**Kick-off: long-reach robot for serving large moulding machines from above**

Moulding plants want to unload big machines over the top of the guarding. They run the robots themselves, round the clock, and pay for every repair and lost shift. We will build them a six-axis industrial robot arm on its own floor pedestal, 300 a year. It is a mid-priced product: cost matters, but downtime costs the buyer more.

**Work**
- Payload 120 kg, its centre of gravity up to 150 mm in front of the tool face and 100 mm off the tool axis.
- Reach 3.9 m from the turning axis to the wrist centre, all round the pedestal.
- The tool face, pointing down, must get to 0.5 m above the floor at 1.5 m from the turning axis.
- Top speed at least 90°/s on the three main axes and 150°/s on the wrist axes.
- Repeatability ±0.1 mm.

**Place**
- The arm's mounting face is at least 2.2 m above the floor. The pedestal stands within 1.2 m square on concrete.
- Hall cranes lift 2 t.
- Oil mist, splashing water and up to 40 °C; IP65.

**Connections**
- Tool face to ISO 9409-1-125.
- A separate cabinet on three-phase 400 V holds the drives and the controller.
- The tool needs 24 V, a field bus and air at 6 bar, with at least four switched air circuits on the arm. With this supply fitted and the wrist straight, the tool must still turn half a turn either way.

**Safety and service**
- ISO 10218-1. The three main axes must be stopped mechanically at the ends of their travel, even at full speed and load.
- Plant fitters must be able to change any motor, or a wrist damaged in a collision, within one shift and with the arm left on its pedestal.

Processes and suppliers are open.

The designer's answer:

**Getting down past the pedestal**

The payload weighs 1,177 N. With the arm stretched level it acts 4.27 m from the turning axis A1, which is 5.0 kNm before the arm's own weight. With the links I estimate 17 kNm at rest. Robot and payload weigh about 29.6 kN, so the resultant falls 0.57 m from the centre, outside a 1 m foot. The pedestal must therefore be anchored; I use eight M20. Their pull in an emergency stop and their hold in the buyer's concrete must still be worked out.

The tool has to work near the floor from a base 2.4 m up, and I want the link arm free to swing down past the top plate, so that the arm can also fold in close below its base. I put the shoulder 750 mm ahead of A1, with a link arm of 1,350 and a forearm of 1,800, which gives 3,900. At 70° below level the back of the link arm passes plate height more than 90 mm outside the plate's corner. A shoulder 350 mm ahead would bring it 400 mm inward, into the plate. For the low point in the brief, A2 stands 26° below level and A3 at 78°, well inside their ranges.

The pedestal is a welded S235 box, 1,000 mm square with 15 mm walls. It weighs about 1.62 t. Walls of 20 mm would bring it almost to the crane's 2 t. Under 17 kNm the shell tilts by ML/EI = 0.02 mrad, or 0.08 mm at the tool; the top plate gives more, an estimated 0.07 mrad. The arm, about 1.3 t, is lifted separately and held by eight M24 bolts and two pins.

**Drives for the main axes**

One arcminute of play at 3.9 m is 1.1 mm, so ordinary planetary gearboxes are out. All six axes get cycloidal reducers. A1 to A3 share one motor type: 30 Nm at standstill, 75 Nm peak.

- A1: 49 × 108/24 = 220:1, 4.0 kNm rated.
- A2: 251:1. 30 × 251 × 0.85 = 6.4 kNm rated.
- A3: 231:1, 4.6 kNm rated, limited by the reducer.

On A3 the payload takes 1,177 × 2.165 = 2.55 kNm and the wrist, estimated at 75 kg, another 1.3. The wrist motors sit behind the elbow, where they work against the rest of the forearm's weight. Moving their 28 kg out to the wrist would add about 0.6 kNm and use up most of the margin.

On A2 the payload takes 4.1 kNm and the wrist 2.3, so the drive is used up before the links count. It needs a counterbalance. A coil spring with a force this even, 34 to 46 kN over 340 mm, stores 30 kJ; at 800 MPa that is nearly 120 kg of wire. A hydraulic cylinder with two nitrogen accumulators of 8.2 kg each does the same. At 105 bar it pulls 10.5 × 3,770 mm² = 40 kN on a lever of 175 mm, or 6.9 kNm. I estimate 5.4 kNm left for the drive in the worst pose with the payload at the tool face, and up to 5.6 with its centre 150 mm out.

Column and link arm are hollow ductile iron. The forearm is aluminium A356, because its weight loads both A2 and A3. At 300 a year, cored sand castings suit these shapes, and patterns are affordable. The aluminium is used as cast, so screws in it are held to 16 kN for M8, and the M8 and M10 heads that bear on it have hardened washers.

**Four leads and a full turn**

A1 turns ±185°. The motor harness, tool hose, data cable and earth lead go up through the hollow reducer side by side, 100 mm wide in a bore of 112. Twisted only within the 200 mm guide tube they would see 925° per metre. I let them hang in a loop inside the pedestal and twist over 1,200 mm between two clamps, which gives 154° per metre against a rating of 360.

**A thin wrist, three motors away**

The neck is only 86 mm thick so that the wrist can bend ±125°. Three 2.5 kW motors at the forearm's rear drive it through three nested shafts. A4 and A5 are geared 129:1 and A6 103:1. With the wrist bent, A4 and A5 each hold up to 450 Nm of payload against 850 and 830 rated; A6 holds 118 against 500.

The innermost shaft is a 12 mm rod about 1.7 m long. Unsupported it would whirl near 500 rpm, and it runs at 3,800. Seven thin bearings in rubber rings steady it and the tube around it. The shafts are located at the rear and end in splined sleeves. The aluminium arm can then grow about 0.5 mm more than the steel when warm, and the wrist draws off at its flange once the tool hose is unclamped and twelve M8 screws are out.

Each wrist reducer is held by friction. For A4 and A5, twelve M8 in iron give 12 × 24 kN × 0.15 × 0.05 m = 2.16 kNm against a peak of 1.8. In aluminium, at 16 kN, they would slip, so the neck is iron. The swing frame is iron too.

**Hitting the end at speed**

I estimate 8.0 kJ at the stop of A1, 5.0 at A2 and 1.9 at A3. Rubber alone can't take that in the space. Behind each buffer stands a mild-steel cup that folds: 46 mm at 173 kN, 38 at 132 and 22 at 85. Cup and buffer are renewed after such a hit. A1 turns more than a full circle, so a fixed block would cut its range. Its stop is a slider that the column pushes 72 mm aside before it bears.

**Tool supply**

A box on the forearm carries five valves, a regulator and a filter. The hose makes a U in it, and a spring takes back up to 450 mm: 5 mm wire, 79 mm mean diameter, 16 coils, so 0.8 N/mm and roughly 40 to 400 N. Four of the valves each have an outlet tube into the hose, one of 10 mm and three of 6; a single tube would leave the tool three circuits short. The small ones cross over the others 24 mm below the top of the box, where a 10 mm tube couldn't turn up, as it bends on 32 mm. Sheet-metal covers, cut and bent, suit this volume.

**Assembly and service**

Column, A1 reducer and base are joined first and set on the pedestal. Link arm, forearm and extension follow, and then the wrist, built and shimmed on a bench. The counterbalance, wiring and hose come last. The A1 motor lifts out through the open top of the column. The A3 motor brings its input gear with it, and the A4 and A5 motors pass their gears through their own seats. A motor also takes its brake away, which would leave the link arm or forearm free to drop, or the counterbalance free to pull the link arm up. A2 and A3 therefore each have a lock, which is set before their motor is loosened: with the link arm level and the forearm plumb, an M20 × 30 screw goes through the link arm's collar into the rim of the reducer's case. The forearm then hangs almost free of load. On A2 the screw bears at most the counterbalance's 6.9 kNm, which at a radius of 0.2 m is 35 kN. That bends it to some 700 MPa, and class 12.9 yields at 1,080. Both screws are to come with the robot, but aren't in the model yet. The wrist axes have no lock; how the wrist is held while one of its motors is off has to be settled before release. If the motor of A2 or A3 is dead, the axis is brought to its locking position by short releases of its brake, with the arm slung from the hall crane. Sprung gauge pins reset the zero of every axis.

**Check against the brief**

- Payload: met by estimate on A2, with 5.6 of 6.4 kNm, and on the wrist axes. Not shown on A3: payload and wrist take 3.9 of 4.6 kNm, and the forearm's own weight has yet to be added. The A1 bearings see about 17 kNm at rest and 31 in an emergency stop, which the reducer's supplier must confirm.
- Reach 3,900 mm, full turn, low point: met.
- Speed: met, 100°/s at the slowest main axis and 170 at the slowest wrist axis, but only for a second or so; motor power limits the mean of a cycle.
- Repeatability: to be tested.
- Mounting face at 2,449 mm, pedestal 1,030 mm square: met.
- Lifts under 2 t: met by estimate, 1.62 t at most.
- IP65: to be tested. The column's top is open and drains; motors, connectors and board box are sealed one by one.
- 40 °C: to be tested. I expect 161 bar in the counterbalance after a fast move at 45 °C; its valve opens at 180.
- Tool face, 400 V, and 24 V, bus and air for the tool: met.
- Four switched air circuits: met, with a tube to the tool from each of four valves. The fifth valve is spare.
- Half a turn with the hose: to be tested. I expect a full turn with the wrist straight, but only a quarter over its whole bend, so the controller must limit it.
- ISO 10218-1 and the mechanical stops: to be tested; the cups need a crush test. Before that, the A1 slider and its rod need a strength sum, as the 173 kN act nearly 60 mm above the rod's axis.
- One-shift repairs: not shown. Access is there, and so are the holes for the locks of A2 and A3; the lock screws and a way to hold the wrist must be added, and then the time needs a trial.
- Running round the clock: not shown. The life of reducers, bearings and moving leads must be calculated for the buyer's cycle.
- Cost: not costed.

The clamps' grip on the twisting leads also needs a test with the real cables.

design.py (build123d, millimetres) builds the pieces and their assembly, and ends with product, the parts list, where each made piece names the folder of its shop programs. Its other words: bodies: what moves as one, the first standing still; joins: how the copies of a body hold; joints: a tree, each at 0 in the pose drawn; stops: copies that meet at the end of a range; loops: pins that close a linkage; couples: gears, screws, belts and cables; followers: pushed along until they touch; springs: their two ends; cables: drawn only; order: each copy with the way it comes from, and how far; show: about six seconds of the product at work; stands: false if it is held, hung or bolted down; mounted: what a wall, door or bench holds; pushed: stays until it is moved on; bends: pressed aside as the other moves; yearly: how many are made in a year; spec: the ratings, loads, sizes and flows of such a product; drives: what moves each axis; tools: tool points with their payload. Part 1 of 7:

FILE: design.py
"""Shelf-mounted six-axis robot, 120 kg at 3.9 m, on a pedestal, with a tool hose on its forearm."""
import functools
import math
from bisect import bisect
from itertools import accumulate
from typing import NamedTuple

from build123d import *


PITCH = {3: 0.5, 4: 0.7, 5: 0.8, 6: 1.0, 8: 1.25, 10: 1.5, 12: 1.75, 16: 2.0, 20: 2.5, 24: 3.0}
CLEARANCE = {3: 3.4, 4: 4.5, 5: 5.5, 6: 6.6, 8: 9, 10: 11, 12: 13.5, 16: 17.5, 24: 26}
TAP_DRILL = {3: 2.5, 4: 3.3, 5: 4.2, 6: 5, 8: 6.8, 10: 8.5, 12: 10.2, 16: 14, 20: 17.5, 24: 21}
STOCK, DRAFT = 3, 1.2  # machining allowance of the castings, and the draft of their lugs
SCREW_BOSS = 4  # wall and height of a cast boss round the end of a blind thread, in an oil room
SLIP, WIDE_SLIP = 0.04, 0.12  # play of a small pilot, and of one over 100 across
TIGHT, PRESS, RING_PRESS = 0.08, 0.03, 0.01  # interference of a turned press fit, of a ground one and of a ball bearing
SQUEEZED, GROOVE = 0.8, 1.36  # depth and width of an O-ring's groove, as shares of its cord
GASKET, FOAM = (1, 0.8), (3, 2)  # thickness of a gasket, and depth of its rebate
LEAD_IN = 0.8  # chamfer of seats and shaft ends
EDGE_BREAK = 0.5  # chamfer of cut edges that a hand meets
SWORD_WAIST, SWORD_LAND = 0.6, 0.2  # width of a flat-sided pin at its middle and at its lands, as shares of its diameter
WAYS = {"+X": (1, 0, 0), "-X": (-1, 0, 0), "+Y": (0, 1, 0), "-Y": (0, -1, 0), "+Z": (0, 0, 1), "-Z": (0, 0, -1)}


def facing(way, x=0, y=0, z=0, turn=0):
    """A face at x, y, z whose own Z looks that way, turned about it by so many degrees."""
    return Plane((x, y, z), x_dir=(0, 1, 0) if "X" in way else (1, 0, 0), z_dir=WAYS[way]).location * Rot(0, 0, turn)


def polar(radius, angle):
    return radius * math.cos(math.radians(angle)), radius * math.sin(math.radians(angle))


def circle(count, diameter):
    """Evenly spaced points that straddle the X axis."""
    return [polar(diameter / 2, (k + 0.5) * 360 / count) for k in range(count)]


def corners(across, along):
    return [(a * across / 2, b * along / 2) for a in (-1, 1) for b in (-1, 1)]


class Screws(NamedTuple):
    """Screws of one joint: the points lie on the tapped face, and the heads bear one grip above it."""
    size: int
    length: int
    grip: float
    points: list
    norm: str = "ISO4762"

    def __hash__(self):
        return hash((self.size, self.length, *self.points))

    @property
    def depth(self):
        return math.ceil(self.length - self.grip + 2 * PITCH[self.size])


class Key(NamedTuple):
    """A DIN 6885 key in a shaft; the hollow shafts take the low form, and the thin tubes a shallow seat."""
    shaft: float
    width: float
    height: float
    sunk: float
    length: float

    @property
    def reach(self):
        return self.shaft / 2 - self.sunk + self.height + 0.2


class Gear(NamedTuple):
    module: float
    teeth: int
    width: float

    @property
    def tip(self):
        return self.module * (self.teeth + 2) / 2


class Circlip(NamedTuple):
    """DIN 471 on a shaft, DIN 472 in a bore. Its groove is a tenth wider than it is."""
    seat: float
    groove: float
    edge: float  # diameter of its free edge
    thick: float


class Cup(NamedTuple):
    """A cup of soft steel behind a buffer. It bears the drive's peak torque, and folds up under a hit at speed."""
    bore: float
    wall: float
    length: float
    floor: float
    hole: float


class Stop(NamedTuple):
    """A cast horn with a cup and a buffer on each flank; the lugs of the link arm press them along their length."""
    x: float  # of the axis, in the link arm
    collar: float  # radius of the link arm there
    radius: float
    angle: float
    lead: float  # angle from the middle of the horn to the face of a buffer
    y: float
    cup: Cup


class Mitre(NamedTuple):
    gear: Gear
    key: Key
    back: float  # from the apex to the back of the shim behind its hub
    hub: float


class Motor(NamedTuple):
    square: float
    length: float
    pilot: float
    key: Key
    shaft_length: float
    screws: Screws
    seal: tuple  # in the pilot, against the gear oil: outside diameter and width


class Reducer(NamedTuple):
    """A cycloidal reducer. Its output face is z = 0, and all its depths are measured back from there."""
    ratio: int
    length: float
    gap: float
    flange: float
    flange_from: float
    flange_to: float
    body: float
    carrier: float
    race: float  # radial height of a main bearing
    case_screws: Screws
    carrier_screws: Screws
    dowel: float

    @property
    def dowel_at(self):
        return [(math.hypot(*self.carrier_screws.points[0]), 0)]


# ---- Axes
SHOULDER_X, SHOULDER_Z, LINK_LENGTH, FOREARM_LENGTH, ARM_OFFSET, FLANGE_X = 750, 590, 1350, 1800, -41, 215
FORWARD = -90  # the way that the arm points at A1 = 0
POSE = {"A1": 12, "A2": -12, "A3": 108, "A4": 0, "A5": 0, "A6": 0}
RANGE = {"A1": (-185, 185), "A2": (-120, 70), "A3": (-120, 155), "A4": (-350, 350), "A5": (-125, 125), "A6": (-350, 350)}

# ---- Pedestal
PEDESTAL_WIDTH, PEDESTAL_HEIGHT, TOP_WIDTH, TOP_THICK, TOP_CORNER = 1000, 2450, 1030, 45, 20
PEDESTAL_WALL, FOOT_THICK, FOOT_OPENING, ANCHOR_HOLE, TOP_SEAT, TOP_SEAT_DEPTH = 15, 40, 600, 24, 850, 1
ANCHORS, LIFTING_HOLES = corners(820, 820) + [polar(410, 90 * k) for k in range(4)], corners(860, 860)
PEDESTAL_BEND = 28  # inside radius of its corners
HATCH_SIZE, HATCH_Z, HATCH_LAP, HATCH_THICK = (420, 520), 480, 30, 3  # a way in to the anchors, at the rear
HATCH_SCREWS = Screws(8, 16, HATCH_THICK, corners(HATCH_SIZE[0] + HATCH_LAP, HATCH_SIZE[1] - 2 * HATCH_LAP))

# ---- Bought drives, to catalogue sizes
KEY_12, KEY_15, KEY_25, KEY_40 = Key(12, 4, 4, 2.5, 14), Key(15, 5, 5, 3, 14), Key(25, 6, 4, 2.5, 18), Key(40, 8, 5, 2.2, 20)
TUBE_KEY_25 = KEY_25._replace(sunk=1.7)
CLIP_15, CLIP_25, CLIP_40 = Circlip(15, 14.3, 18.7, 1), Circlip(25, 23.9, 29.9, 1.2), Circlip(40, 37.5, 46.3, 1.75)
CLIP_47, CLIP_68 = Circlip(47, 49.5, 40.7, 1.75), Circlip(68, 71, 58.8, 2.5)
MOTOR_PILOT_LENGTH, SOCKET_LENGTH = 7, 24
MAIN_MOTOR = Motor(192, 220, 180, Key(32, 10, 8, 5, 40), 58, Screws(12, 35, 16, circle(4, 215)), (52, 7))
WRIST_MOTOR = Motor(116, 190, 110, Key(24, 8, 7, 4, 22), 50, Screws(8, 25, 12, circle(4, 130)), (42, 6))
A1_REDUCER = Reducer(49, 130, 8, 440, 8, 120, 344, 296, 24, Screws(12, 55, 35, circle(16, 400)), Screws(16, 60, 35, circle(12, 240)), 12)
A2_REDUCER = Reducer(251, 125, 8, 396, 75, 115, 340, 292, 24, Screws(12, 60, 40, circle(24, 370)), Screws(16, 60, 35, circle(18, 220)), 12)
A3_REDUCER = Reducer(231, 103, 8, 320, 63, 95, 264, 224, 20, Screws(12, 55, 32, circle(16, 294)), Screws(16, 50, 28, circle(12, 168)), 12)
WRIST_CASE_SCREWS = Screws(8, 30, 13.5, circle(12, 162))
A4_REDUCER = Reducer(86, 76, 4, 184, 4, 26, 144, 124, 9, WRIST_CASE_SCREWS, Screws(8, 80, 67, circle(12, 100)), 8)
A5_REDUCER = Reducer(86, 88, 4, 184, 66, 88, 144, 124, 9, WRIST_CASE_SCREWS, Screws(8, 90, 78, circle(12, 100)), 8)
A6_REDUCER = Reducer(103, 56, 4, 184, 4, 26, 144, 124, 9, WRIST_CASE_SCREWS, Screws(8, 25, 13, circle(8, 100)), 8)
CARRIER_SINK, WRIST_SPIGOT, DOWEL_LENGTH, DOWEL_DEPTH = 4, 70, 24, 15  # how far a carrier's pilot goes in; the wrist carriers' pilot
BEARINGS = {"6701": (12, 18, 4), "6201": (12, 32, 10), "6202": (15, 35, 11), "6705": (25, 32, 4), "6005": (25, 47, 12), "6008": (40, 68, 15), "6910": (50, 72, 12)}
BEARING_CLEARANCES = {"6201": " C4", "6202": " C3", "6005": " C3"}  # more radial clearance than normal where the fits take it up
BEARING_SEATS = {name: (outside - RING_PRESS, width) for name, (_, outside, width) in BEARINGS.items()}
CARRIER_SPOT = 25  # spot face under an M16 head
CLINCH = {5: (6.4, 8.7, 2), 6: (8.7, 11, 4)}  # hole, body and height of a press nut
LIP, RUBBER_PRESS = 0.12, 0.2  # the share of its height by which a seal's lip is pressed; oversize of a seal in its seat
PLUG_SIZE, PLUG_PITCH, PLUG_LENGTH, PLUG_THREAD = 16, 1.5, 10, 14  # DIN 906 plug, which seals in its taper thread; depth of that thread
SET_SCREWS = {"Mitre screw": (5, 5), "Wheel screw": (5, 5), "Set screw": (8, 12), "End screw": (8, 16)}
PILOT_CORD, FACE_CORD, INPUT_SEAL = 2.5, 2, (35, 80, 10)  # O-rings of pilots and of faces; shaft seal behind the A3 reducer
LIP_SEALS = {"A4 seal": (40, 68, 7), "A5 seal": (25, 34, 5), "A6 seal": (12, 20, 4), "Stub seal": (12, 18, 3), "Neck seal": (25, 35, 7), "Swing seal": (50, 72, 7)}  # they keep the wrist's oil in
WASHERS = {8: (8.4, 15, 1.6), 10: (10.5, 18, 1.6)}  # ISO 7092, hardened, under heads that bear on aluminium
# The input gear of A3 is screwed to its motor's shaft and comes out with it, past the A4 shaft, so that the reducer is free
INPUT_SCREW, INPUT_WASHER = Screws(8, 160, 144, [(0, 0)]), (8.7, 14, 1)

# ---- End stops. Stretched, with 120 kg and at full speed, the arm brings 8.0 kJ to the stop of A1; with its fall, 5.0 kJ to that of A2 and 1.9 kJ to that of A3
# The cups fold by 46, 38 and 22 mm at 173, 132 and 85 kN, and each buffer takes 0.15 kJ. The drives press on them with 34, 66 and 49 kN at most
BUFFER, BUFFER_SPIGOT, CUP_SCREW = (50, 10), (42, 4), Screws(10, 25, 4, [(0, 0)])  # diameter and height
TURRET_CUP = Cup(51, 4.5, 72, 5, 40.5)
SHOULDER_CUP, ELBOW_CUP = [Cup(BUFFER_SPIGOT[0], wall, length, CUP_SCREW.grip, CLEARANCE[CUP_SCREW.size]) for wall, length in ((4, 60), (3, 40))]
CUP_GROOVE = (3, 0.3)  # width, and share of the wall; the first fold starts here, with no more force than the others
WRIST_BUFFER = (30, 6, Screws(8, 12, 0, [(0, 0)]))  # diameter, height and stud

# ---- Zeroing. With an axis at its zeroing angle, a probe pushes the pin of a cartridge across the joint into a notch of the other link
ZEROING = {"A1": 0, "A2": -90, "A3": 90}  # the wrist is zeroed straight
CARTRIDGE, CARTRIDGE_THREAD, CARTRIDGE_TAPPED, CARTRIDGE_STROKE = 8, 18, 23, 20
CARTRIDGE_GAP = {"A1": 6, "A2": 9, "A3": 6, "A4": 6, "A5": 6, "A6": 6}  # at rest the pin clears the other link by twice what a cast face strays, or more
CARTRIDGE_REACH = {"A1": 55, "A2": 55, "A3": 55, "A4": 25, "A5": 25, "A6": 55}
CARTRIDGE_DRILLED = {axis: reach + 2 for axis, reach in CARTRIDGE_REACH.items()}
ZERO_NOTCH = {"A1": 6, "A2": 16, "A3": 16, "A4": 6, "A5": 6, "A6": 6}
ZERO_POST_ANGLE, ZERO_POST_Z, A5_NOTCH_X, ZERO_LUG = 148, 222, -84, 26
ZERO_PIN, ZERO_PIN_HEAD, ZERO_PIN_ANGLE, ZERO_PIN_R = (10, 12), (20, 32), -55, 105  # it stands in the rim of the tool flange: diameter and length of its shank, and of its head

# ---- Locks for a motor change. With the link arm level and the forearm plumb, a screw through each collar of the link arm stands in the rim of the reducer's case
LOCK_SCREW, LOCK_HOLE, LOCK_ANGLES, LOCK_CASE_ANGLE = 20, (21, 18), (-90, 0), -90  # thread; diameter and depth in the case; angles in the link arm, for A2 and A3, and in both cases

# ---- Base
BASE_D, BASE_FLANGE, BASE_NECK, DECK_Z = 830, 32, 370, 200
BASE_WALL, DECK_HOLE, DECK_RELIEF, DECK_MOUTH = 16, 116, 190, 6  # the mouth of the hole is rounded for the leads that twist in it
BASE_BOLTS = Screws(24, 70, 34, [polar(380, 45 + 90 * k + side * 21) for k in range(4) for side in (-1, 1)], "ISO4017")  # in four pairs
BASE_WASHER, SPOT_FACE, BASE_PIN, BASE_PIN_LENGTH, BASE_PINS = (25, 44, 4), 46, 20, 50, [polar(375, 45), polar(375, 225)]
BASE_PIN_HOLE = TOP_SEAT_DEPTH + BASE_PIN_LENGTH / 2 + 0.5  # blind, so that the pins can't drop into the pedestal
LOOP_HEIGHT, LOOP_REACH, LOOP_WINDOW, LOOP_WINDOW_AT = 170, 410, (160, 84), (296, 102)
LOOP_THICK = 72
DUCT_WIDTH, DUCT_TOP, DUCT_FACE, DUCT_OPENING, DUCT_Z, PANEL_SIZE, PANEL_THICK = 232, 172, 404, (196, 100), 104, (218, 132), 3
PANEL_SCREWS = Screws(6, 14, PANEL_THICK + GASKET[1], corners(196, 118) + corners(66, 118))
MOTOR_SOCKET_AT, DATA_SOCKET_AT, EARTH_AT, TOOL_SOCKET_AT = (-35, 0), (47, -33), (82, -34), (63, 16)
MOTOR_SOCKET_HOLE, DATA_SOCKET_HOLE, FITTING_HOLE, FITTING_D, FITTING_END, GLAND_RING = (86, 74), 20, 50, 60, 14, 53
MOTOR_SOCKET_FLANGE, MOTOR_SOCKET_SCREWS = (124, 90), Screws(5, 10, 4, corners(110, 65))  # a heavy-duty connector of size 32B
BASE_DRAIN, COLUMN_DRAIN, COLUMN_DRAIN_AT = (20, 6), 12, (340, -50)  # what gets in at the top of the column runs out here
# Earth straps lead from the panel to the base, and from the base to the pedestal. Each ends on a bare spot face, on a serrated washer
EARTH_WASHER, EARTH_SPOT = (6.4, 11, 0.7), (16, 2)
STRAP_SCREW, BASE_EARTHS, PEDESTAL_EARTH = Screws(6, 10, EARTH_WASHER[2], [(0, 0)]), [(98, 365), (-98, 365)], (-150, 460)

# ---- Trailing stop of A1, at the rear. A dog of the column pushes a slider aside, which so stops it a degree past either end of its range
STOP_ROD, STOP_Y, STOP_Z, SLIDER, SLIDER_NOSE, SLIDER_TRAVEL, RING_BUFFER, RING_STRETCH = 40, 262, 209, 70, (40, 36), 72, (60, 10), 1
SADDLE, EAR_THICK, EAR_WIDTH, EAR_TOP, DOG_R, DOG_D, DOG_Z = 36, 45, 90, 248, 268, 48, 252
EAR_X = SLIDER / 2 + SLIDER_TRAVEL + RING_BUFFER[1] + TURRET_CUP.length

# ---- Column. Rows: x, bottom, top, motor side, link arm side, fullness
COLUMN_ROWS = [(-333, 425, 631, -72, 92, 4), (-220, 388, 638, -140, 130, 4), (-80, 362, 644, -188, 160, 4), (100, 350, 652, -218, 168, 4),
               (290, 346, 684, -244, 168, 3.8), (470, 362, 744, -262, 130, 3.4), (600, 388, 778, -250, 90, 3), (735, 410, 770, -170, 60, 2.6)]
TURRET = [(221, 317), (223, 338), (234, 350, -8), (228, 410, -120), (185, 500, -150), (90, 560)]  # radius, z
DRUM_ROWS = [(18, 212, 0), (-25, 212, 2), (-85, 206, 8), (-140, 196, 14), (-174, 183, 17), (-188, 168, 18)]  # y, radius, slant
MOUTH_D, MOUTH_TAIL, MOUTH_TAIL_D = 286, 112, 150
COLUMN_WALL, FLOOR_Z, GEAR_ROOM_Z, SHOULDER_WALL_Y = 14, 391, 368, -22
SCOOP = [(300, 200), (470, 8, -200), (1000, 8)]  # room for the link arm: x, y
TOP_OPENING = (-110, 320, 280)  # from x, to x, width
TAIL_X, TAIL_AT, TAIL_OPENING = -330, (10, 528), (104, 130)
A1_PINION, A1_WHEEL, A1_WHEEL_Z, A1_WHEEL_BORE, A1_WHEEL_WEB = Gear(2.5, 24, 28), Gear(2.5, 108, 25), 334, 136, 12
A1_PINION_HUB, A1_PINION_Z, MAIN_SHOULDER = 52, 333, 8  # the pinion is drawn up against the shoulder of the motor's shaft
PINION_WASHER, PINION_SCREW = (40, 6), Screws(8, 25, 7, [(0, 0)], "ISO10642")  # both are sunk in its lower face
PINION_POCKET, PINION_FLOOR_Z = 74, 329  # the machined floor under it
A1_WHEEL_SCREWS = Screws(8, 25, A1_WHEEL_WEB, circle(8, 156))
A1_MOTOR_X, A1_MOTOR_Z, A2_MOTOR_Y, A2_FACE_Y = A1_PINION.module * (A1_PINION.teeth + A1_WHEEL.teeth) / 2, 398, -30, 15
MOTOR_PAD, MOTOR_CLEAR, SHAFT_HOLE, A3_SHAFT_HOLE = 240, 264, 76, 66
GUIDE_TUBE, GUIDE_BORE, GUIDE_RIM, GUIDE_LENGTH, GUIDE_SEAL = 120, 112, (128, 3), 200, (140, 12)
ANCHOR_FOOT, ANCHOR_FOOT_Y, ANCHOR_WALL = (210, 230, 170), 60, 18  # the hollow bracket of the counterbalance: diameter, reach and far diameter of its foot
PIPE_CLAMP, PIPE_SCREWS = (24, 78), Screws(6, 70, 59, [(0, -31), (0, 31)])
HARNESS_CLAMP_AT, FEED_CLAMP_AT = (30, 270, 420), (130, 222, 560)  # where the column holds them

# ---- Box of the resolver board
BOX_ROOM, BOX_CENTRE, BOX_HEIGHT = (248, 328, 28), (45, 45), 112  # width, length and corner radius inside the rim
BOX_WALL, BOX_FLOOR, BOX_BOSS, BOX_REBATE, LID_SHEET, LID_DROP = 7, 6, (10, 16), 4.5, 2, 14
BOX_SIZE = (BOX_ROOM[0] + 2 * BOX_WALL, BOX_ROOM[1] + 2 * BOX_WALL)
BOX_SCREWS, BOX_WASHER, BOX_SPOT = Screws(6, 16, BOX_FLOOR, corners(124, 150)), (6.7, 11, 1), 14
BOX_ENTRY, BOX_FITTINGS, BOX_EARTH_AT = (84, 36, 10, 0, 36), [(0, -26), (126, 130)], (30, -95)
ENTRY_HOLES = {"data": (9, -28, 44), "earth": (7, 30, 45), "A1 power": (13, -6, 28), "A2 power": (13, 14, 28), "A1 resolver": (7, -12, 46), "A2 resolver": (7, 10, 46)}  # cable, x, y
BOARD_SIZE, BOARD_AT = (160, 90, 1.6), (12, 148)
BOARD_SOCKETS = {"data": (-50, -36), "A1": (-18, -36), "A2": (14, -36), "A3": (-50, 36), "A4": (-18, 36), "A5": (14, 36), "A6": (46, 36)}
BOARD_SCREWS = Screws(4, 8, BOARD_SIZE[2], corners(148, 78) + [(0, -25), (0, 25)])
LID_SCREWS = Screws(5, 10, LID_SHEET, corners(BOX_SIZE[0] - 15, BOX_SIZE[1] - 15), "ISO7380")
TERMINAL_AT, TERMINAL_SIZE, TERMINAL_SCREWS = (112, -15), (84, 190, 40), Screws(4, 12, 6, [(0, -88), (0, 88)])
TERMINAL_ROWS = [26 * (k - 2.5) for k in range(6)]  # a keyed plug for each motor
EARTH_SCREW, BOX_EARTH_SCREW = Screws(6, 12, PANEL_THICK + EARTH_WASHER[2], [(0, 0)], "ISO4017"), Screws(5, 8, 0, [(0, 0)])

# ---- Link arm
LINK_ROWS = [(20, -196, 196, 72, 280, 3.5), (230, -188, 188, 90, 286, 3.3), (430, -158, 158, 122, 286, 3.1), (700, -128, 128, 142, 280, 3),
             (980, -122, 122, 150, 272, 3), (1180, -144, 144, 152, 270, 3.4), (1335, -160, 160, 156, 268, 3.6)]
LINK_MID, SHOULDER_R, ELBOW_R, SEAM, SHOULDER_FACE_Y, ELBOW_FACE_Y = 215, 216, 177, 4, 297, 278
FLUTE_DEPTH, FLUTE_TAPER = 3, 10
LINK_FLUTES = [((340, side * 68, 64), (890, side * 28, 32)) for side in (-1, 1)]  # x, z and width at both ends
LINK_PADS, LINK_PAD_SIZE, LINK_PAD_SCREWS = [(262, 293), (965, 280)], (44, 110), Screws(8, 8, 0, [(0, -38), (0, 38)])  # accessory pads: x, y of their faces
LINK_WALL, SHOULDER_OPENING, ELBOW_OPENING, ELBOW_TAIL, HOSE_Y = 12, 256, 210, (130, 140), 222
HOSE_SLOT, HOSE_SLOT_ANGLES = 60, (108, 237)  # the hoses enter the shoulder through a slot, along which they travel as A2 turns
LEVER_WEBS = [(-65, 60, 190), (-19, 30, 290)]  # they spread the counterbalance's pull over the shoulder's floor: angles from its pin, and y of their tops
CLAMPING_HOLE, ELBOW_HOSE_Y, HOSE_LANES, HARNESS_CLAMPS_X = 16, 233, (-27, 21), (55, 1206)  # lanes of the harness and the feed hose
HARNESS_CLAMP, HARNESS_SCREWS = (24, 118, 32), Screws(6, 70, 59, [(0, -52), (0, 52)])  # length, width, height of the hoses
COVER_D, COVER_THICK = 284, 7
COVER_SCREWS = Screws(6, 14, 4, circle(6, 270))
STOPS = {"A2": Stop(0, SHOULDER_R - 3, 244, 145, 24, 57, SHOULDER_CUP), "A3": Stop(LINK_LENGTH, ELBOW_R - 3, 206, 0, 23, 112, ELBOW_CUP)}
HORN_HALF, STOP_MARGIN = 27, 1  # half the horn's depth and height round its buffers; degrees between the end of a range and its buffer

# ---- Counterbalance; places along it are measured from its rear pin
# Oil in front of the piston pulls on the link arm and presses into two accumulators of 2.8 l, precharged to 80 bar. The stroke moves 1.3 l, and 0.6 l stay in reserve.
# With the link arm level it stands at 105 bar and takes 6,900 Nm off A2; at the ends of its stroke it stands at 90 and 122 bar, or 161 after a fast move at 45 C.
REAR_PIN, LEVER, LEVER_ANGLE, BALANCE_Y = (-220, 520), 175, -95, 355
PIN_D, PIN_SUNK, PIN_SHANK, PIN_FILLET, PIN_BOSS, PIN_WASHER = 50, 100, 64, 2.5, 104, (64, 6)
EYE_D, EYE_WIDTH, EYE_SHANK = 110, 40, 90
# End cap and gland are run home on their shoulders. The cylinder is then turned in its rear eye, half a turn either way at most, until the accumulators stand right, and the nut locks it with 600 Nm
EYE_NUT, CAP_SHOULDER, GLAND_TURN = (46, 15), 109, -45
PIN_SHOULDER = BALANCE_Y - EYE_WIDTH / 2 - 0.2 - SHOULDER_FACE_Y
PIN_TOP = PIN_SHOULDER + EYE_WIDTH + 0.4
PIN_SCREW = Screws(12, 200, PIN_SUNK + PIN_TOP + PIN_WASHER[1], [(0, 0)])  # through washer and pin into the floor of the seat
BARREL_D, BARREL_BORE, BARREL_FROM, BARREL_LENGTH, BARREL_THREAD, THREAD_LENGTH, PLUG_IN, FINE = 100, 80, 119, 485, 84, 22, 42, 2
ROD_D, ROD_THREAD, ROD_STUD, ROD_SPIGOT, PISTON_LENGTH, PISTON_BACK = 40, 30, 32, (34, 11), 45, 630
GLAND_D, GLAND_LENGTH, GLAND_ROOM, PORT_Z, PORT_FLAT, PORT, GAUGE_PORT, PORT_PITCH = 124, 72, (56, 33), 22, 59, 18, 12, 1.5
CORD, BORE_SEAL, SPIGOT_SEAL, PORT_SEAL = 3.5, 74, 30, 22  # O-rings of the cylinder's fixed joints
PISTON_SEAL, ROD_SEAL, BAND, BAND_GAP = (64.5, 6.3), (50, 8), (1.5, 9.7), 0.25  # grooves to ISO 7425-1 and ISO 5597; guide bands, and the gap that they keep
GROOVE_DEPTH, GROOVE_WIDTH = SQUEEZED * CORD, round(GROOVE * CORD, 1)

# ---- Forearm and extension
FOREARM_ROWS = [(-187, -236, 154, -68, 68, 4), (0, -226, 158, -68, 68, 4), (235, -192, 122, -104, 71, 3), (480, -170, 88, -129, 129, 2.1),
                (800, -163, 81, -122, 122, 2), (1088, -157, 75, -116, 116, 2)]
FOREARM_END, EXTENSION_FLANGE, EXTENSION_D, NECK_LENGTH = 1085, (232, 25), 180, 240
FOREARM_FLUTE = ((330, ARM_OFFSET, 76), (640, ARM_OFFSET, 36))
FOREARM_WALL, FOREARM_REAR, REAR_WALL, A3_FACE_Y, A3_MOTOR_Y, A3_ROOM_Y, A3_BARREL = 11, -202, 25, 75, -76, (-44, 38), 344
EXTENSION_PILOT, EXTENSION_WALL, SHOULDER_HOLE = (170, 8), 10, 60
NOSE = (88, 148, 28)  # it carries a bearing of the A4 shaft back into the forearm: diameter, reach, length of its tip
EXTENSION_SCREWS = Screws(10, 50, EXTENSION_FLANGE[1] + WASHERS[10][2], circle(12, 206))
PADS_X, PAD_SIZE, PAD_Z = (-130, 130), (44, 84), 170

# ---- Wrist drive at the rear of the forearm
MOTOR_GEAR, REAR_WHEEL, REAR_HUB = Gear(2, 48, 16), Gear(2, 72, 16), 20  # a motor comes off with its gear, which passes through its seat
MOTOR_SPACING = MOTOR_GEAR.module * (MOTOR_GEAR.teeth + REAR_WHEEL.teeth) / 2
CASE_R, CASE_ROOM_R, WHEEL_ROOM_R, CASE_DEPTH, CASE_ROOM, CASE_TOWER, COUPLING = 84, 66, 77, 70, 50, 80, (44, 48)
CASE_SCREWS = Screws(8, 85, CASE_DEPTH + WASHERS[8][2], [(s * 75, z) for s in (-1, 1) for z in (-MOTOR_SPACING, -68, 68, MOTOR_SPACING)])
CASE_DOWEL, CASE_DOWELS = 6, [(0, s * (MOTOR_SPACING + 75)) for s in (-1, 1)]
MOTOR_SHOULDER, GEAR_WASHER = 23, (34, 4)  # from the motor's face
GEAR_SCREW = Screws(8, 25, 13, [(0, 0)], "ISO7380")
A4_BEARING_Z, A5_BEARING_Z, NOSE_BEARING_Z, NOSE_FLOAT = -10.5, 54, 5.5, 0.5  # near faces of the bearings that locate the tubes, and of the one that floats in the nose
# The three long shafts are located at the rear and stay in the arm. Their splined muffs slide over the wrist's shafts, so it comes off at its flange, and the arm may grow with heat
A4_TUBE, A5_TUBE, A6_ROD = (40, 34, FOREARM_REAR - 28, 1452), (25, 20, FOREARM_REAR - 70, 1456), (12, 0, FOREARM_REAR - 98, 1406)  # outside, bore, from x, to x
LONG_SHAFTS = {"A4": A4_TUBE, "A5": A5_TUBE, "A6": A6_ROD}
A5_STUB, A6_STUB, STUB_SEATS, STUB_BORE = (25, 16, 1459, 1774.5), (12, 0, 1409, 1844), {"A5": 1738, "A6": 1812}, (18, 8)  # the wrist's own shafts; where their press seats begin
SPLINES = {"A4": Gear(0.8, 47, 20), "A5": Gear(0.6, 38, 20), "A6": Gear(0.6, 17, 18)}
SPLINE_RELIEF, SPLINE_GAP, MUFF_D, SHAFT_LEAD = 9, 3, {"A4": 48, "A5": 30, "A6": 16}, (0.45, 1.7)  # depth and length of a long shaft's lead-in
MUFF_PIN, MUFF_PIN_Z, TUBE_PIN_LENGTH = 4, -10, 6  # spring pins lock the pressed muffs: one through the rod, and one in each side of a tube. Alone, they bear three times the peak torque
STEADIES = {"6705": (320, 820, 1380), "6701": (110, 520, 930, 1340)}  # with these bearings between them the shafts first whirl at 4,700 rpm; the fastest runs at 3,800
DAMPERS = {"Large damper": ("6705", A4_TUBE[1]), "Small damper": ("6701", A5_TUBE[1])}  # rubber rings, which hold those bearings in the drawn bores of the tubes
DAMPER_SQUEEZE, DAMPER_LIP, A4_INPUT_BORE = 0.2, (0.6, 1), 32

# ---- Wrist; x is measured from the A5 axis
NECK = [(-243, 62), (-216, 62, -15), (-150, 43, -80), (-20, 43)]  # x, radius
KNUCKLE_R, KNUCKLE_Y, DRUM_R, SIDE_R, SIDE_Y, CROSS_X = 62, (-54, 56), 97, 70, 114, 100
CHEEK_ROWS = [(20, -112, 62, -86, 86, 4), (95, -108, 70, -80, 80, 3.4), (158, -82, 72, -66, 66, 2.4)]  # x, drum side, gear side, bottom, top, fullness
HEAD = [(70, 40), (128, 91, -30), (170, 92)]  # x, radius
A5_COVER_HEIGHT, SIDE_COVER_HEIGHT = 18, 16
FORK_GAP, FORK_RELIEF, NECK_BORE, KNUCKLE_ROOM, CAP = 4, 47, 38, 66, (68, 18)
FORK_ANGLE, WRIST_BUFFER_AT = 178 - RANGE["A5"][1], 100  # slope of the fork's floor, and the place of the buffers on it
SIDE_ROOM_R, SIDE_FLOOR, HEAD_ROOM = 57, 90, 50
# Each cross shaft runs in a flanged sleeve, which slides into the swing frame by hand and is screwed down; two threads jack it out. The first is also the frame's trunnion in the neck
SLEEVE, SLEEVE_FLANGE, SLEEVE_CIRCLE, SLEEVE_RING_Z, TRUNNION_RACEWAY = (50, 58), (84, 8), 68, 38, 1
# Shims set every mitre gear to the mounting distance that is marked on it, within 0.05: a ring behind its hub, chosen from the measured seats, and one under each sleeve's flange
SHIM, MITRE_SHIMS = 1, {12: 18, 15: 21, 25: 35}  # drawn at their middle thickness, and kept from 0.6 to 1.4; bore and outside to DIN 988
SLEEVE_SCREWS = Screws(6, 16, SHIM + SLEEVE_FLANGE[1] / 2, [polar(SLEEVE_CIRCLE / 2, angle) for angle in (60, 120, 240, 300)])
SLEEVE_COUNTERBORE, JACKING_HOLES = 11, [polar(SLEEVE_CIRCLE / 2, angle) for angle in (90, 270)]
SIDE_GEAR, SIDE_GEAR_HUB, OIL_WAY, OIL_WAYS = Gear(2, 50, 14), (22, 4), 6, [(30, -18), (30, 18)]  # the oil ways lead on to the head's mitre gears
LARGE_MITRE, SMALL_MITRE = Mitre(Gear(2, 30, 9), KEY_25, 48, 40), Mitre(Gear(2, 20, 8), KEY_15, 34, 30)
FIRST_MITRE = SMALL_MITRE._replace(key=KEY_12)
CROSS_SHAFT, SIDE_GEAR_TOP = (16, 113), 110  # from y, to y; y of its circlip
A5_COVER_SCREWS = Screws(5, 16, 7, [polar(83, 90 * k) for k in range(4)])
SIDE_COVER_SCREWS = Screws(5, 16, 6, [(CROSS_X * (math.cos(math.radians(a)) > 0) + polar(63.5, a)[0], polar(63.5, a)[1]) for a in (30, 80, 100, 150, 210, 260, 280, 330)])
# ISO 9409-1-125 tool flange: rim, thickness, centring bore and its depth, M10 circle, dowel hole
FLANGE_D, FLANGE_THICK, FLANGE_BORE, FLANGE_CIRCLE, FLANGE_DOWEL = 160, 22, (80, 8), 125, 10
TOOL_SCREWS = Screws(10, 12, 0, [polar(FLANGE_CIRCLE / 2, 30 + 60 * k) for k in range(6)])

# ---- Tool supply, in the forearm's coordinates
HOSE_D, FEED_D, HARNESS_D, HOSE_AT = 66, 44, 34, (-52, 258)
HOSE_BOX_X, HOSE_BOX_Y, HOSE_BOX_Z, HOSE_BOX_CORNER, TUNNEL_X, TUNNEL_Y = (-600, 150), (-392, 15), (200, 325), (150, 115), 445, -203
FRAME_X, FRAME_Y, FRAME_HEIGHT = (-487, 88), (-160, 58), 105
TRAY_SHEET, COVER_SHEET, TRAY_LIP, FEED_SLOT, RAIL = 3, 2, 28, (-24, -278, 130, 120, 30), (40, 30, 45, -360)  # rail: width, height, from y, to y
RAIL_SCREWS = Screws(8, 40, 21, [(x, y) for x in PADS_X for y in (-26, 28)])
TRAY_SCREWS = Screws(6, 12, TRAY_SHEET, [(x, y) for x in PADS_X for y in (-340, -125)])
RIGHT_SCREWS_X, LEFT_SCREWS_X, TUNNEL_SCREWS_X, COVER_SCREW_Z = (-400, -150, 100), (-400, -150, 100), (200, 380), 217
HOLDER_SIZE, HOLDER_BORE, HOLDERS_X, GUIDE, SEAT_LENGTH, HOSE_END, STROKE = (110, 30, 25), 80, (-195, 440), (100, 94, 87), 36, 8, 450
HOLDER_SCREWS = Screws(6, 14, TRAY_SHEET, [(0, -44), (0, 44)])
SPRING_D, SPRING_WIRE, SPRING_COILS, SPRING_FREE, OUTLET_FLANGE, OUTLET_LENGTH = 84, 5, 16, 660, 5, 24
SKIRT_LEAD = (2.5, 10)  # depth and length of the taper that leads its coils from the guide's wall into the outlet ring
REGULATOR_AT, FILTER_AT, VALVES_AT = (-345, -62), (-100, -122), (-45, -8)
FRAME_SCREWS = Screws(5, 8, COVER_SHEET, [(x, y) for x in (-440, 65) for y in (-140, -25)], "ISO7380")
TOP_SCREWS = Screws(5, 8, 0, [(x, -310) for x in (-310, -160, -10)] + [(x, -365) for x in (-285, 35)], "ISO7380")  # they close the spare fixing points in the cover's top
HOLDER_ROD, HOLDER_REACH, CLAMP_Y, CLAMP_OFFSET, CLAMP_R, END_PIECE_D = 20, 365, -245, 62, 55, 80
ROD_SCREWS, ROD_FOOT, ROD_FLAT, ROD_PLAY = Screws(8, 20, 10, [(0, -21), (0, 21)]), 60, 74, 0.6
CLAMP_THICK, CLAMP_ROD_Z, CLAMP_TAIL, END_GROOVE = 40, 25, 44, (74, 9)
UNIT_SCREWS = Screws(5, 12, 6, [(REGULATOR_AT[0] + s * 46, REGULATOR_AT[1]) for s in (-1, 1)] + [(FILTER_AT[0] + s * 140, FILTER_AT[1]) for s in (-1, 1)]
                     + [(VALVES_AT[0] + s * 74, VALVES_AT[1] - 20) for s in (-1, 1)])
AIR_HOLES, AIR_HOLE, OUTLET_TUBE = [(-270, -80), (-275, -10), (-250, -40), (-242, -7), (-229, -25), (-216, -43)], 16, 6  # air in, first outlet, bus; three more outlets, in smaller tubes that cross over the others
BREAKOUT_AT, BREAKOUT_SIZE, BREAKOUT_SCREWS = (-175, -335), (34, 70, 104), Screws(6, 16, TRAY_SHEET, [(0, -26), (0, 26)])
SPLITTER_AT, SPLITTER_SIZE, SPLITTER_SCREWS = (275, -82), (76, 110, 56), Screws(5, 12, TRAY_SHEET, corners(50, 90))
FEED_X, FEED_LANE, TRAY_CLAMP_Y = 370, -215, -6  # where the feed hose crosses under the tray and runs back, and where it and the harness are clamped
SLOT_GUARD = (2, 8)  # thickness of the rubber round the slot's edge, and its reach over the sheet
WEAR_RING, HOSE_FOLD = (92, 36), 2

# ---- Leads through A1. They hang in a loop in the pedestal, and twist along the axis between a clamp on its cross bar and one on the column's floor
# A third clamp, under the top plate, keeps the loop's weight off the connector panel
DATA_D, EARTH_D = 9, 7
A1_LANES = {HARNESS_D: (-33, 32.5), DATA_D: (-9.5, 8.5), EARTH_D: (0.5, 6.5), FEED_D: (28, 42)}  # place of each lead in the clamps, and the bore that squeezes it
TWIST_LENGTH, SLACK_BEND = 1200, (300, 15)  # radius and angle at which their slack bows out above the lower clamp
DUCT_TURN_Y, DROP_Y, DROP_Z, LOOP_Y, LOOP_Z = 340, 120, -120, 330, -1000  # corners of their way from the panel to the bottom of the loop
CABLE_OPENING = (200, DROP_Y, 136)  # in the top plate: diameter round the axis, reach, and diameter round the falling leads
A1_CLAMP, A1_CAP_LENGTH, A1_CLAMP_COUNTERBORE = (190, 30, 24), 136, 11  # length, depth and height
A1_CLAMP_FOOT, A1_CLAMP_SPOT, FOOT_PLAY = 16, (20, 2), 0.4  # height of its two feet; diameter and depth of the spot faces that locate them
A1_CLAMP_TOP = A1_CLAMP_FOOT + A1_CLAMP[2]
A1_CLAMP_SCREWS, A1_CAP_SCREWS = Screws(6, 40, 30, [(side * 82, -A1_CLAMP[1] / 2) for side in (-1, 1)]), Screws(6, 40, A1_CLAMP[1], [(side * 58, 0) for side in (-1, 1)])
BAR_Y, BAR_LUGS, BAR_CORNER = (-75, -35), (64, 100), 8  # edges of the cross bar and of its two lugs

# ---- Frames of the links
BASE = Pos(0, 0, PEDESTAL_HEIGHT - TOP_SEAT_DEPTH)
COLUMN = BASE * Rot(0, 0, FORWARD + POSE["A1"])
LINK = COLUMN * Pos(SHOULDER_X, 0, SHOULDER_Z) * Rot(0, POSE["A2"], 0)
FOREARM = LINK * Pos(LINK_LENGTH, 0, 0) * Rot(0, POSE["A3"], 0)
WRIST = FOREARM * Pos(FOREARM_LENGTH, 0, ARM_OFFSET) * Rot(POSE["A4"], 0, 0)
SWING = WRIST * Rot(0, POSE["A5"], 0)
FLANGE = SWING * Pos(FLANGE_X, 0, 0) * Rot(POSE["A6"], 0, 0)

# ---- Machined faces, each in the coordinates of its link
DECK_FACE = facing("+Z", z=DECK_Z)
PANEL_FACE = facing("+Y", y=DUCT_FACE, z=DUCT_Z)
A1_SEAT = facing("-Z", z=DECK_Z + A1_REDUCER.flange_to)
A1_MOTOR_SEAT = facing("+Z", A1_MOTOR_X, 0, A1_MOTOR_Z, -90)
A2_SEAT = facing("+Y", SHOULDER_X, A2_FACE_Y, SHOULDER_Z)
A2_MOTOR_SEAT = facing("-Y", SHOULDER_X, A2_MOTOR_Y, SHOULDER_Z, 180)
REAR_PIN_SEAT = facing("+Y", REAR_PIN[0], SHOULDER_FACE_Y, REAR_PIN[1])
TAIL_FACE = facing("-X", TAIL_X, *TAIL_AT)
A2_OUT_Y, A3_OUT_Y = A2_FACE_Y + A2_REDUCER.flange_to, A3_FACE_Y + A3_REDUCER.flange_to
A2_OUT, A3_OUT = facing("+Y", 0, A2_OUT_Y), facing("+Y", LINK_LENGTH, A3_OUT_Y)
COVER_SEAT = facing("+Y", 0, SHOULDER_FACE_Y)
LEVER_SEAT = COVER_SEAT * Pos(*polar(LEVER, LEVER_ANGLE))
A3_SEAT, A3_MOTOR_SEAT = facing("+Y", 0, A3_FACE_Y), facing("-Y", 0, A3_MOTOR_Y)
REAR_FACE, FRONT_FACE = facing("-X", FOREARM_REAR, 0, ARM_OFFSET), facing("+X", FOREARM_END, 0, ARM_OFFSET)
EXTENSION_LENGTH = FOREARM_LENGTH - NECK_LENGTH - A4_REDUCER.flange_to - FOREARM_END
CASE_SEATS = {"A4": Pos(0, MOTOR_SPACING, CASE_DEPTH), "A5": Pos(0, -MOTOR_SPACING, CASE_DEPTH), "A6": Pos(0, 0, CASE_DEPTH + CASE_TOWER)}
A4_OUT, A5_OUT = facing("+X", -NECK_LENGTH), facing("+Y", 0, KNUCKLE_Y[0])
A5_SEAT = facing("-Y", 0, KNUCKLE_Y[0] - A5_REDUCER.flange_from)
A6_SEAT = facing("+X", FLANGE_X - FLANGE_THICK - A6_REDUCER.flange_to)
SIDE_FACE = facing("+Y", 0, SIDE_Y)
FLIP = Rot(180, 0, 0)
OUTWARD = Rot(0, 90, 0)  # turns a face's Z to its X
CLAMP_SEATS = [facing("+Y", x, y - HARNESS_CLAMP[2], 0, turn) for x, y, turn in zip(HARNESS_CLAMPS_X, (HOSE_Y, ELBOW_HOSE_Y), (180, 0))]
LINK_PAD_SEATS = [facing("+Y", *at) for at in LINK_PADS]
PIPE_SEATS = [facing("+Y", x, y - HARNESS_CLAMP[2], z, turn) for (x, y, z), turn in ((HARNESS_CLAMP_AT, 0), (FEED_CLAMP_AT, 90))]
TRAY_CLAMP_SEATS = [facing("-Z", x, TRAY_CLAMP_Y, HOSE_BOX_Z[0], 90) for x in (SPLITTER_AT[0], FEED_X)]
RAIL_CLAMP_SEAT = facing("-Z", 0, FEED_LANE)
# The upper and the lower clamp of A1 stand in line at the middle of its range
UPPER_CLAMP_SEAT = facing("+Z", z=FLOOR_Z - A1_CLAMP_SPOT[1], turn=-FORWARD)
LOWER_CLAMP_SEAT = facing("+Z", z=UPPER_CLAMP_SEAT.position.Z - TWIST_LENGTH - A1_CLAMP[2])
BAR_SEAT, DROP_CLAMP_SEAT = facing("+Z", z=PEDESTAL_WALL - A1_CLAMP_SPOT[1]), facing("-Z", 0, DROP_Y, A1_CLAMP_SPOT[1])  # in the cross bar and in the top plate
A1_CAP_FACE = facing("+Y", z=A1_CLAMP_FOOT + A1_CLAMP[2] / 2)
BASE_EARTH_SEATS, PEDESTAL_EARTH_SEAT = [Pos(*at, DUCT_TOP - EARTH_SPOT[1]) for at in BASE_EARTHS], Pos(*PEDESTAL_EARTH, TOP_THICK - EARTH_SPOT[1])
HORNS = {"A2": facing("+Y", SHOULDER_X, 0, SHOULDER_Z, STOPS["A2"].angle), "A3": facing("+Y", turn=STOPS["A3"].angle)}

CUP_SEATS = {axis: [HORNS[axis] * Rot(0, 0, side * stop.lead) * Pos(stop.radius, -side * (stop.cup.length + BUFFER[1]), stop.y) * Rot(side * (DRAFT - 90), 0, 0) for side in (-1, 1)]
             for axis, stop in STOPS.items()}
STOP_LINE = facing("+X", 0, STOP_Y, STOP_Z)
LINK_EARTH_SEAT = A2_OUT * Pos(0, -70, A2_REDUCER.carrier_screws.grip + STOCK)
INPUT_SEAL_SEAT = A3_SEAT * Pos(0, 0, A3_REDUCER.flange_to - A3_REDUCER.length - 3)
WRIST_BUFFER_SEATS = [facing("+Y") * Rot(0, 0, side * (FORK_ANGLE + 90)) * Pos(-FORK_RELIEF, -side * WRIST_BUFFER_AT) * OUTWARD for side in (-1, 1)]
# All gears run in oil. A1 to A3 and the gear case each have a plug to fill and one to drain; A3 is turned over for that, and so is the wrist, whose reducers are sealed units
PLUGS = {"column": [(Pos(-60, -90, FLOOR_Z), FLOOR_Z - GEAR_ROOM_Z), *[(A2_MOTOR_SEAT * Pos(0, y, A2_MOTOR_Y - SHOULDER_WALL_Y), 25) for y in (-132, 132)]],
         "A1 case": [(Rot(0, 0, 180) * Pos(A1_REDUCER.flange / 2, 0, -26) * OUTWARD, 62)],
         "forearm": [(A3_SEAT * Rot(0, 0, angle) * Pos(A3_BARREL / 2 - 0.5, 0, -15) * OUTWARD, 56) for angle in (-67.5, -112.5)],
         "gear case": [*[(Rot(0, 0, turn) * Pos(CASE_R + 0.5, 94, CASE_ROOM / 2) * OUTWARD, 19) for turn in (0, 180)],
                       (Pos(66, 14, CASE_TOWER + CASE_DEPTH - 59) * OUTWARD, 30)],  # a key reaches the coupling through the third
         "neck": [(Pos(0, 0, KNUCKLE_R), 34)],
         "side cover": [(Pos(CROSS_X / 2, 0, SIDE_COVER_HEIGHT), 9)]}  # seat, and depth of the hole
ZERO_PIN_SEAT = Rot(0, 0, ZERO_PIN_ANGLE) * Pos(FLANGE_D / 2, 0, -FLANGE_THICK / 2) * OUTWARD
NOTCHES = {"A1": Rot(0, 0, FORWARD + ZEROING["A1"] - ZERO_POST_ANGLE) * Pos(A1_REDUCER.flange / 2, 0, DECK_Z - ZERO_POST_Z) * OUTWARD,
           "A2": facing("+Y", turn=STOPS["A2"].angle - ZEROING["A2"]) * Pos(STOPS["A2"].collar, 0, STOPS["A2"].y) * OUTWARD,
           "A3": facing("+Y", LINK_LENGTH, turn=STOPS["A3"].angle + ZEROING["A3"]) * Pos(STOPS["A3"].collar, 0, STOPS["A3"].y) * OUTWARD,
           "A4": Pos(-(A4_REDUCER.flange + A4_REDUCER.body) / 4, 0, -A4_REDUCER.flange_from),
           "A5": facing("+Y", A5_NOTCH_X, NECK[-1][1]),
           "A6": Pos(ZERO_PIN_HEAD[0] / 2, 0, ZERO_PIN_R - FLANGE_D / 2) * OUTWARD}  # in the A1 case, link arm, A4 case, neck and zeroing pin
CARTRIDGE_SEATS = {axis: notch * Pos(0, 0, CARTRIDGE_GAP[axis] + CARTRIDGE_REACH[axis]) for axis, notch in {
    "A1": Rot(0, 0, ZERO_POST_ANGLE) * Pos(A1_REDUCER.flange / 2, 0, ZERO_POST_Z) * OUTWARD,
    **{axis: HORNS[axis] * Pos(stop.collar, 0, stop.y) * OUTWARD for axis, stop in STOPS.items()},
    "A4": A4_OUT * NOTCHES["A4"], "A5": NOTCHES["A5"], "A6": facing("+X", FLANGE_X) * ZERO_PIN_SEAT * NOTCHES["A6"]}.items()}  # in the base, column, forearm, neck and swing frame


# ======== Features that many pieces share

def path(points):
    """The corners of a closed outline, as (point, middle of the arc that leads to it or None). A third number chamfers a corner, or rounds it if negative."""
    out = []
    for before, here, after in zip(points[-1:] + points[:-1], points, points[1:] + points[:1]):
        p, size = Vector(*here[:2]), here[2] if len(here) > 2 else 0
        u, v = (Vector(*before[:2]) - p).normalized(), (Vector(*after[:2]) - p).normalized()
        if size > 0:
            out += [(p + u * size, None), (p + v * size, None)]
        elif size < 0:
            half = math.radians(u.get_angle(v)) / 2
            leg = -size / math.tan(half)
            out += [(p + u * leg, None), (p + v * leg, p + (u + v).normalized() * (size - size / math.sin(half)))]
        else:
            out.append((p, None))
    return out


def outline(points):
    steps = path(points)
    return Face(Wire([Edge.make_three_point_arc(a, mid, b) if mid else Edge.make_line(a, b) for (a, _), (b, mid) in zip(steps[-1:] + steps[:-1], steps)]))


def turned(profile, at=Location(), mode=Mode.ADD):
    """Revolves a profile of (radius, height) about the Z of a face."""
    revolve(at * (Plane.XZ * outline(profile)), Axis(at), mode=mode)


def rod(diameter, low, high, at=Location(), points=((0, 0),), mode=Mode.ADD):
    with Locations(*[at * Pos(x, y, (low + high) / 2) for x, y in points]):
        Cylinder(diameter / 2, high - low, mode=mode)


def bored(diameter, low, high, at=Location(), points=((0, 0),)):
    rod(diameter, low, high, at, points, Mode.SUBTRACT)


def block(x, y, z, at=Location(), mode=Mode.ADD):
    with Locations(at * Pos(sum(x) / 2, sum(y) / 2, sum(z) / 2)):
        Box(abs(x[1] - x[0]), abs(y[1] - y[0]), abs(z[1] - z[0]), mode=mode)


def oblong(width, height, radius, x=0, y=0):
    return outline([(x + a * width / 2, y + b * height / 2, -radius) for a, b in ((-1, -1), (1, -1), (1, 1), (-1, 1))])


def egg(diameter, tail, tail_diameter):
    """A circle joined by tangents to a smaller one, which lies toward -X."""
    r, s = diameter / 2, tail_diameter / 2
    angle = math.degrees(math.acos((s - r) / tail))
    a, b = Vector(*polar(r, angle)), Vector(*polar(s, angle)) - Vector(tail, 0)
    c, d = Vector(b.X, -b.Y), Vector(a.X, -a.Y)
    return Face(Wire([Edge.make_three_point_arc(d, (r, 0), a), Edge.make_line(a, b), Edge.make_three_point_arc(b, (-tail - s, 0), c), Edge.make_line(c, d)]))


def stadium(radius, length):
    return Pos(length / 2, 0) * egg(2 * radius, length, 2 * radius)


def raised(face, low, high, at=Location(), taper=0, mode=Mode.ADD):
    """Extrudes a flat outline from one height to another on a face; with a taper it narrows as it goes."""
    face = face if face.normal_at().Z * (high - low) > 0 else -face
    extrude(at * Pos(0, 0, low) * face, abs(high - low), taper=taper, mode=mode)


def tapped(at, screws, through=0):
    """Blind threads, drilled two pitches deeper than they are tapped; or threads through a wall."""
    r, core, depth = screws.size / 2, TAP_DRILL[screws.size] / 2, screws.depth
    if through:
        return bored(screws.size, -through, STOCK, at, screws.points)
    bottom = -depth - 2 * PITCH[screws.size]
    hole = Solid.revolve(Plane.XZ * outline([(0, STOCK), (r, STOCK), (r, -depth), (core, -depth), (core, bottom), (0, bottom)]), 360, Axis.Z)
    with Locations(*[at * Pos(*point) for point in screws.points]):
        add(hole, mode=Mode.SUBTRACT)


def bossed(at, screws, wall):
    """Hollows in a core, which leave bosses behind a wall where its blind threads end."""
    r, end = screws.size / 2 + SCREW_BOSS, -wall - SCREW_BOSS
    for point in screws.points:
        turned([(0, 1 - wall), (r + 3, 1 - wall), (r + 3, -wall), (r + 1, -wall, -2), (r, end, -2), (0, end)], at * Pos(*point), Mode.SUBTRACT)


def cleared(at, screws, head=0, sunk=20):
    """Clearance holes in the piece that lies on a tapped face, with counterbores if a head diameter is given."""
    bored(CLEARANCE[screws.size], -1, screws.grip + 1, at, screws.points)
    if head:
        bored(head, screws.grip, screws.grip + sunk, at, screws.points)


def plugged_holes(name):
    for at, depth in PLUGS[name]:
        bored(PLUG_SIZE, -min(depth + 1, PLUG_THREAD), 1, at)
        core = (PLUG_SIZE - PLUG_PITCH) / 2
        turned([(0, 0), (core, 0), (core, -depth - 1), (0, -depth - 1 - 0.6 * core)], at, Mode.SUBTRACT)


def ring_groove(outside, bore, z, cord):
    """The corners of an O-ring's groove in the profile of a pilot."""
    floor, half = bore / 2 - SQUEEZED * cord, GROOVE * cord / 2
    return [(outside / 2, z - half), (floor, z - half), (floor, z + half), (outside / 2, z + half)]


def clip_groove(clip, z, way=1):
    """From, to and radius of a circlip's groove; the clip bears at z, and lies that way from it."""
    low, high = sorted((z, z + way * (clip.thick + 0.1)))
    return low, high, clip.groove / 2


def grooves(radius, *each):
    """The corners of grooves (from, to, radius of the floor) in a rising profile of that radius."""
    return [corner for low, high, floor in each for corner in ((radius, low), (floor, low), (floor, high), (radius, high))]


def clip_seat(at, clip, z):
    """The groove of a circlip in a bore, over a bearing whose face lies at z."""
    low, high, radius = clip_groove(clip, z)
    bored(2 * radius, low, high, at)


def notched(axis):
    r = ZERO_NOTCH[axis] / 2
    turned([(0, 1), (r, 1), (r, -1), (0, -1 - r / math.tan(math.radians(59)))], NOTCHES[axis], Mode.SUBTRACT)


def cartridge_hole(axis):
    bored(CARTRIDGE, -CARTRIDGE_TAPPED, 1, CARTRIDGE_SEATS[axis])
    bored(TAP_DRILL[CARTRIDGE], -CARTRIDGE_DRILLED[axis], 0, CARTRIDGE_SEATS[axis])


def drafted(shape, z, low, high, at=Location()):
    """A cast lug that narrows from low to high, and has that outline at z."""
    grown = shape.outer_wire().offset_2d(abs(z - low) * math.tan(math.radians(DRAFT)), kind=Kind.INTERSECTION)
    raised(Face(grown), low, high, at, taper=DRAFT)


def horn(axis, foot):
    stop = STOPS[axis]
    flanks = [(Rot(0, 0, side * stop.lead) * Pos(stop.radius + end * HORN_HALF, -side * (stop.cup.length + BUFFER[1]))).position for side, end in ((-1, -1), (-1, 1), (1, 1), (1, -1))]
    drafted(outline([(p.X, p.Y, -3) for p in flanks]), stop.y, foot, stop.y + HORN_HALF, HORNS[axis])


def horn_holes(axis):
    for at in CUP_SEATS[axis]:
        tapped(at, CUP_SCREW)
    cartridge_hole(axis)


def earth_point(at):
    faced(at, EARTH_SPOT[0], EARTH_SPOT[1] + 1)
    tapped(at, STRAP_SCREW)


def clamp_seat(at, through=0):
    bored(A1_CLAMP_SPOT[0], 0, A1_CLAMP_SPOT[1] + 1, at, A1_CLAMP_SCREWS.points)
    tapped(at, A1_CLAMP_SCREWS, through)


def face_groove(at, radius):
    turned(rectangle((radius - GROOVE * FACE_CORD / 2, radius + GROOVE * FACE_CORD / 2), (-SQUEEZED * FACE_CORD, 1)), at, Mode.SUBTRACT)


def recess(at, diameter, depth, above=STOCK + 1):
    """A pilot or bearing seat with its lead-in."""
    r = diameter / 2
    turned([(0, above), (r + LEAD_IN, above), (r + LEAD_IN, 0), (r, -LEAD_IN), (r, -depth), (0, -depth)], at, Mode.SUBTRACT)


def faced(at, diameter, high=STOCK + 1):
    bored(diameter, 0, high, at)


def relief(at, pilot, depth, mode=Mode.SUBTRACT):
    """The cast hollow inside a pilot."""
    turned([(0, STOCK + 1), (pilot / 2 - STOCK, STOCK + 1), (pilot / 2 - STOCK - 0.6, -depth - 2, -3), (0, -depth - 2)], at, mode)


def pin_pocket(at, depth):
    """The cast hollow that a pivot pin's seat is bored from."""
    r = PIN_SHANK / 2 - STOCK
    turned([(0, STOCK + 1), (r, STOCK + 1), (r - 3, -depth, -6), (0, -depth)], at, Mode.SUBTRACT)


def pin_seat(at):
    recess(at, PIN_SHANK, PIN_SUNK)
    tapped(at * Pos(0, 0, -PIN_SUNK), PIN_SCREW)


def motor_seat(at, motor, diameter, through=0):
    faced(at, diameter)
    recess(at, motor.pilot, MOTOR_PILOT_LENGTH + 1)
    tapped(at, motor.screws, through)


def seat_depth(reducer):
    return reducer.length - reducer.flange_to + 1


def reducer_seat(at, reducer, diameter, depth=None):
    faced(at, diameter)
    recess(at, reducer.body, depth or seat_depth(reducer))
    tapped(at, reducer.case_screws)


def carrier_seat(at, reducer):
    """The recess of a main carrier in the casting that it holds; at is the carrier's own output face."""
    screws = reducer.carrier_screws
    recess(at * FLIP * Pos(0, 0, CARRIER_SINK), reducer.carrier, CARRIER_SINK, 1)
    cleared(at, screws, CARRIER_SPOT, STOCK + 1)
    bored(reducer.dowel, -1, screws.grip + STOCK + 1, at, reducer.dowel_at)


def spigot_seat(at, reducer):
    """The face that a wrist carrier is screwed to; at looks out of it."""
    recess(at, WRIST_SPIGOT, CARRIER_SINK)
    tapped(at, reducer.carrier_screws)
    bored(reducer.dowel, -DOWEL_DEPTH, 1, at, reducer.dowel_at)


def keyway(key, low, high, at=Location()):
    block((0, key.reach), (-key.width / 2, key.width / 2), (low, high), at, Mode.SUBTRACT)


def key_place(key, z):
    """Where a key lies in a shaft along Z."""
    return Pos(key.shaft / 2 - key.sunk, 0, z) * OUTWARD


def key_outline(key):
    return stadium(key.width / 2, key.length - key.width)


def keyseat(key, z):
    raised(key_outline(key), 0, key.height, key_place(key, z), mode=Mode.SUBTRACT)


def involute(module, teeth, radius, backlash):
    """Half the angle of a tooth at that radius."""
    pitch, pressure = module * teeth / 2, math.radians(20)
    roll = math.acos(min(1, pitch * math.cos(pressure) / radius))
    return math.degrees(math.pi / 2 / teeth - backlash / 2 / pitch + math.tan(pressure) - pressure - math.tan(roll) + roll)


BACKLASH = 0.1


def teeth(gear):
    """The outline of a spur gear, with a tooth on +X."""
    root, step = gear.tip - 2.25 * gear.module, 360 / gear.teeth
    foot = max(root, gear.module * gear.teeth / 2 * math.cos(math.radians(20)))
    edges = []
    for k in range(gear.teeth):
        at = lambda r, side, turn=0: polar(r, (k + turn) * step + side * involute(gear.module, gear.teeth, r, BACKLASH))
        for side in (-1, 1):
            edges.append(Edge.make_three_point_arc(at(foot, side), at((foot + gear.tip) / 2, side), at(gear.tip, side)))
            if foot > root:
                edges.append(Edge.make_line(at(root, side), at(foot, side)))
        edges += [Edge.make_three_point_arc(at(gear.tip, -1), at(gear.tip, 0), at(gear.tip, 1)), Edge.make_three_point_arc(at(root, 1), at(root, 0, 0.5), at(root, -1, 1))]
    return Face(Wire(edges))


def spline_hole(spline):
    """The corners of the hole that takes an involute spline, whose teeth are thinner by the backlash."""
    pitch, step = spline.module * spline.teeth / 2, 360 / spline.teeth
    flank = [pitch + k * spline.module for k in (-0.8, 0.2, 1.2)]
    return [polar(r, k * step + side * involute(spline.module, spline.teeth, r, 0)) for k in range(spline.teeth) for side in (-1, 1) for r in flank[::-side]]
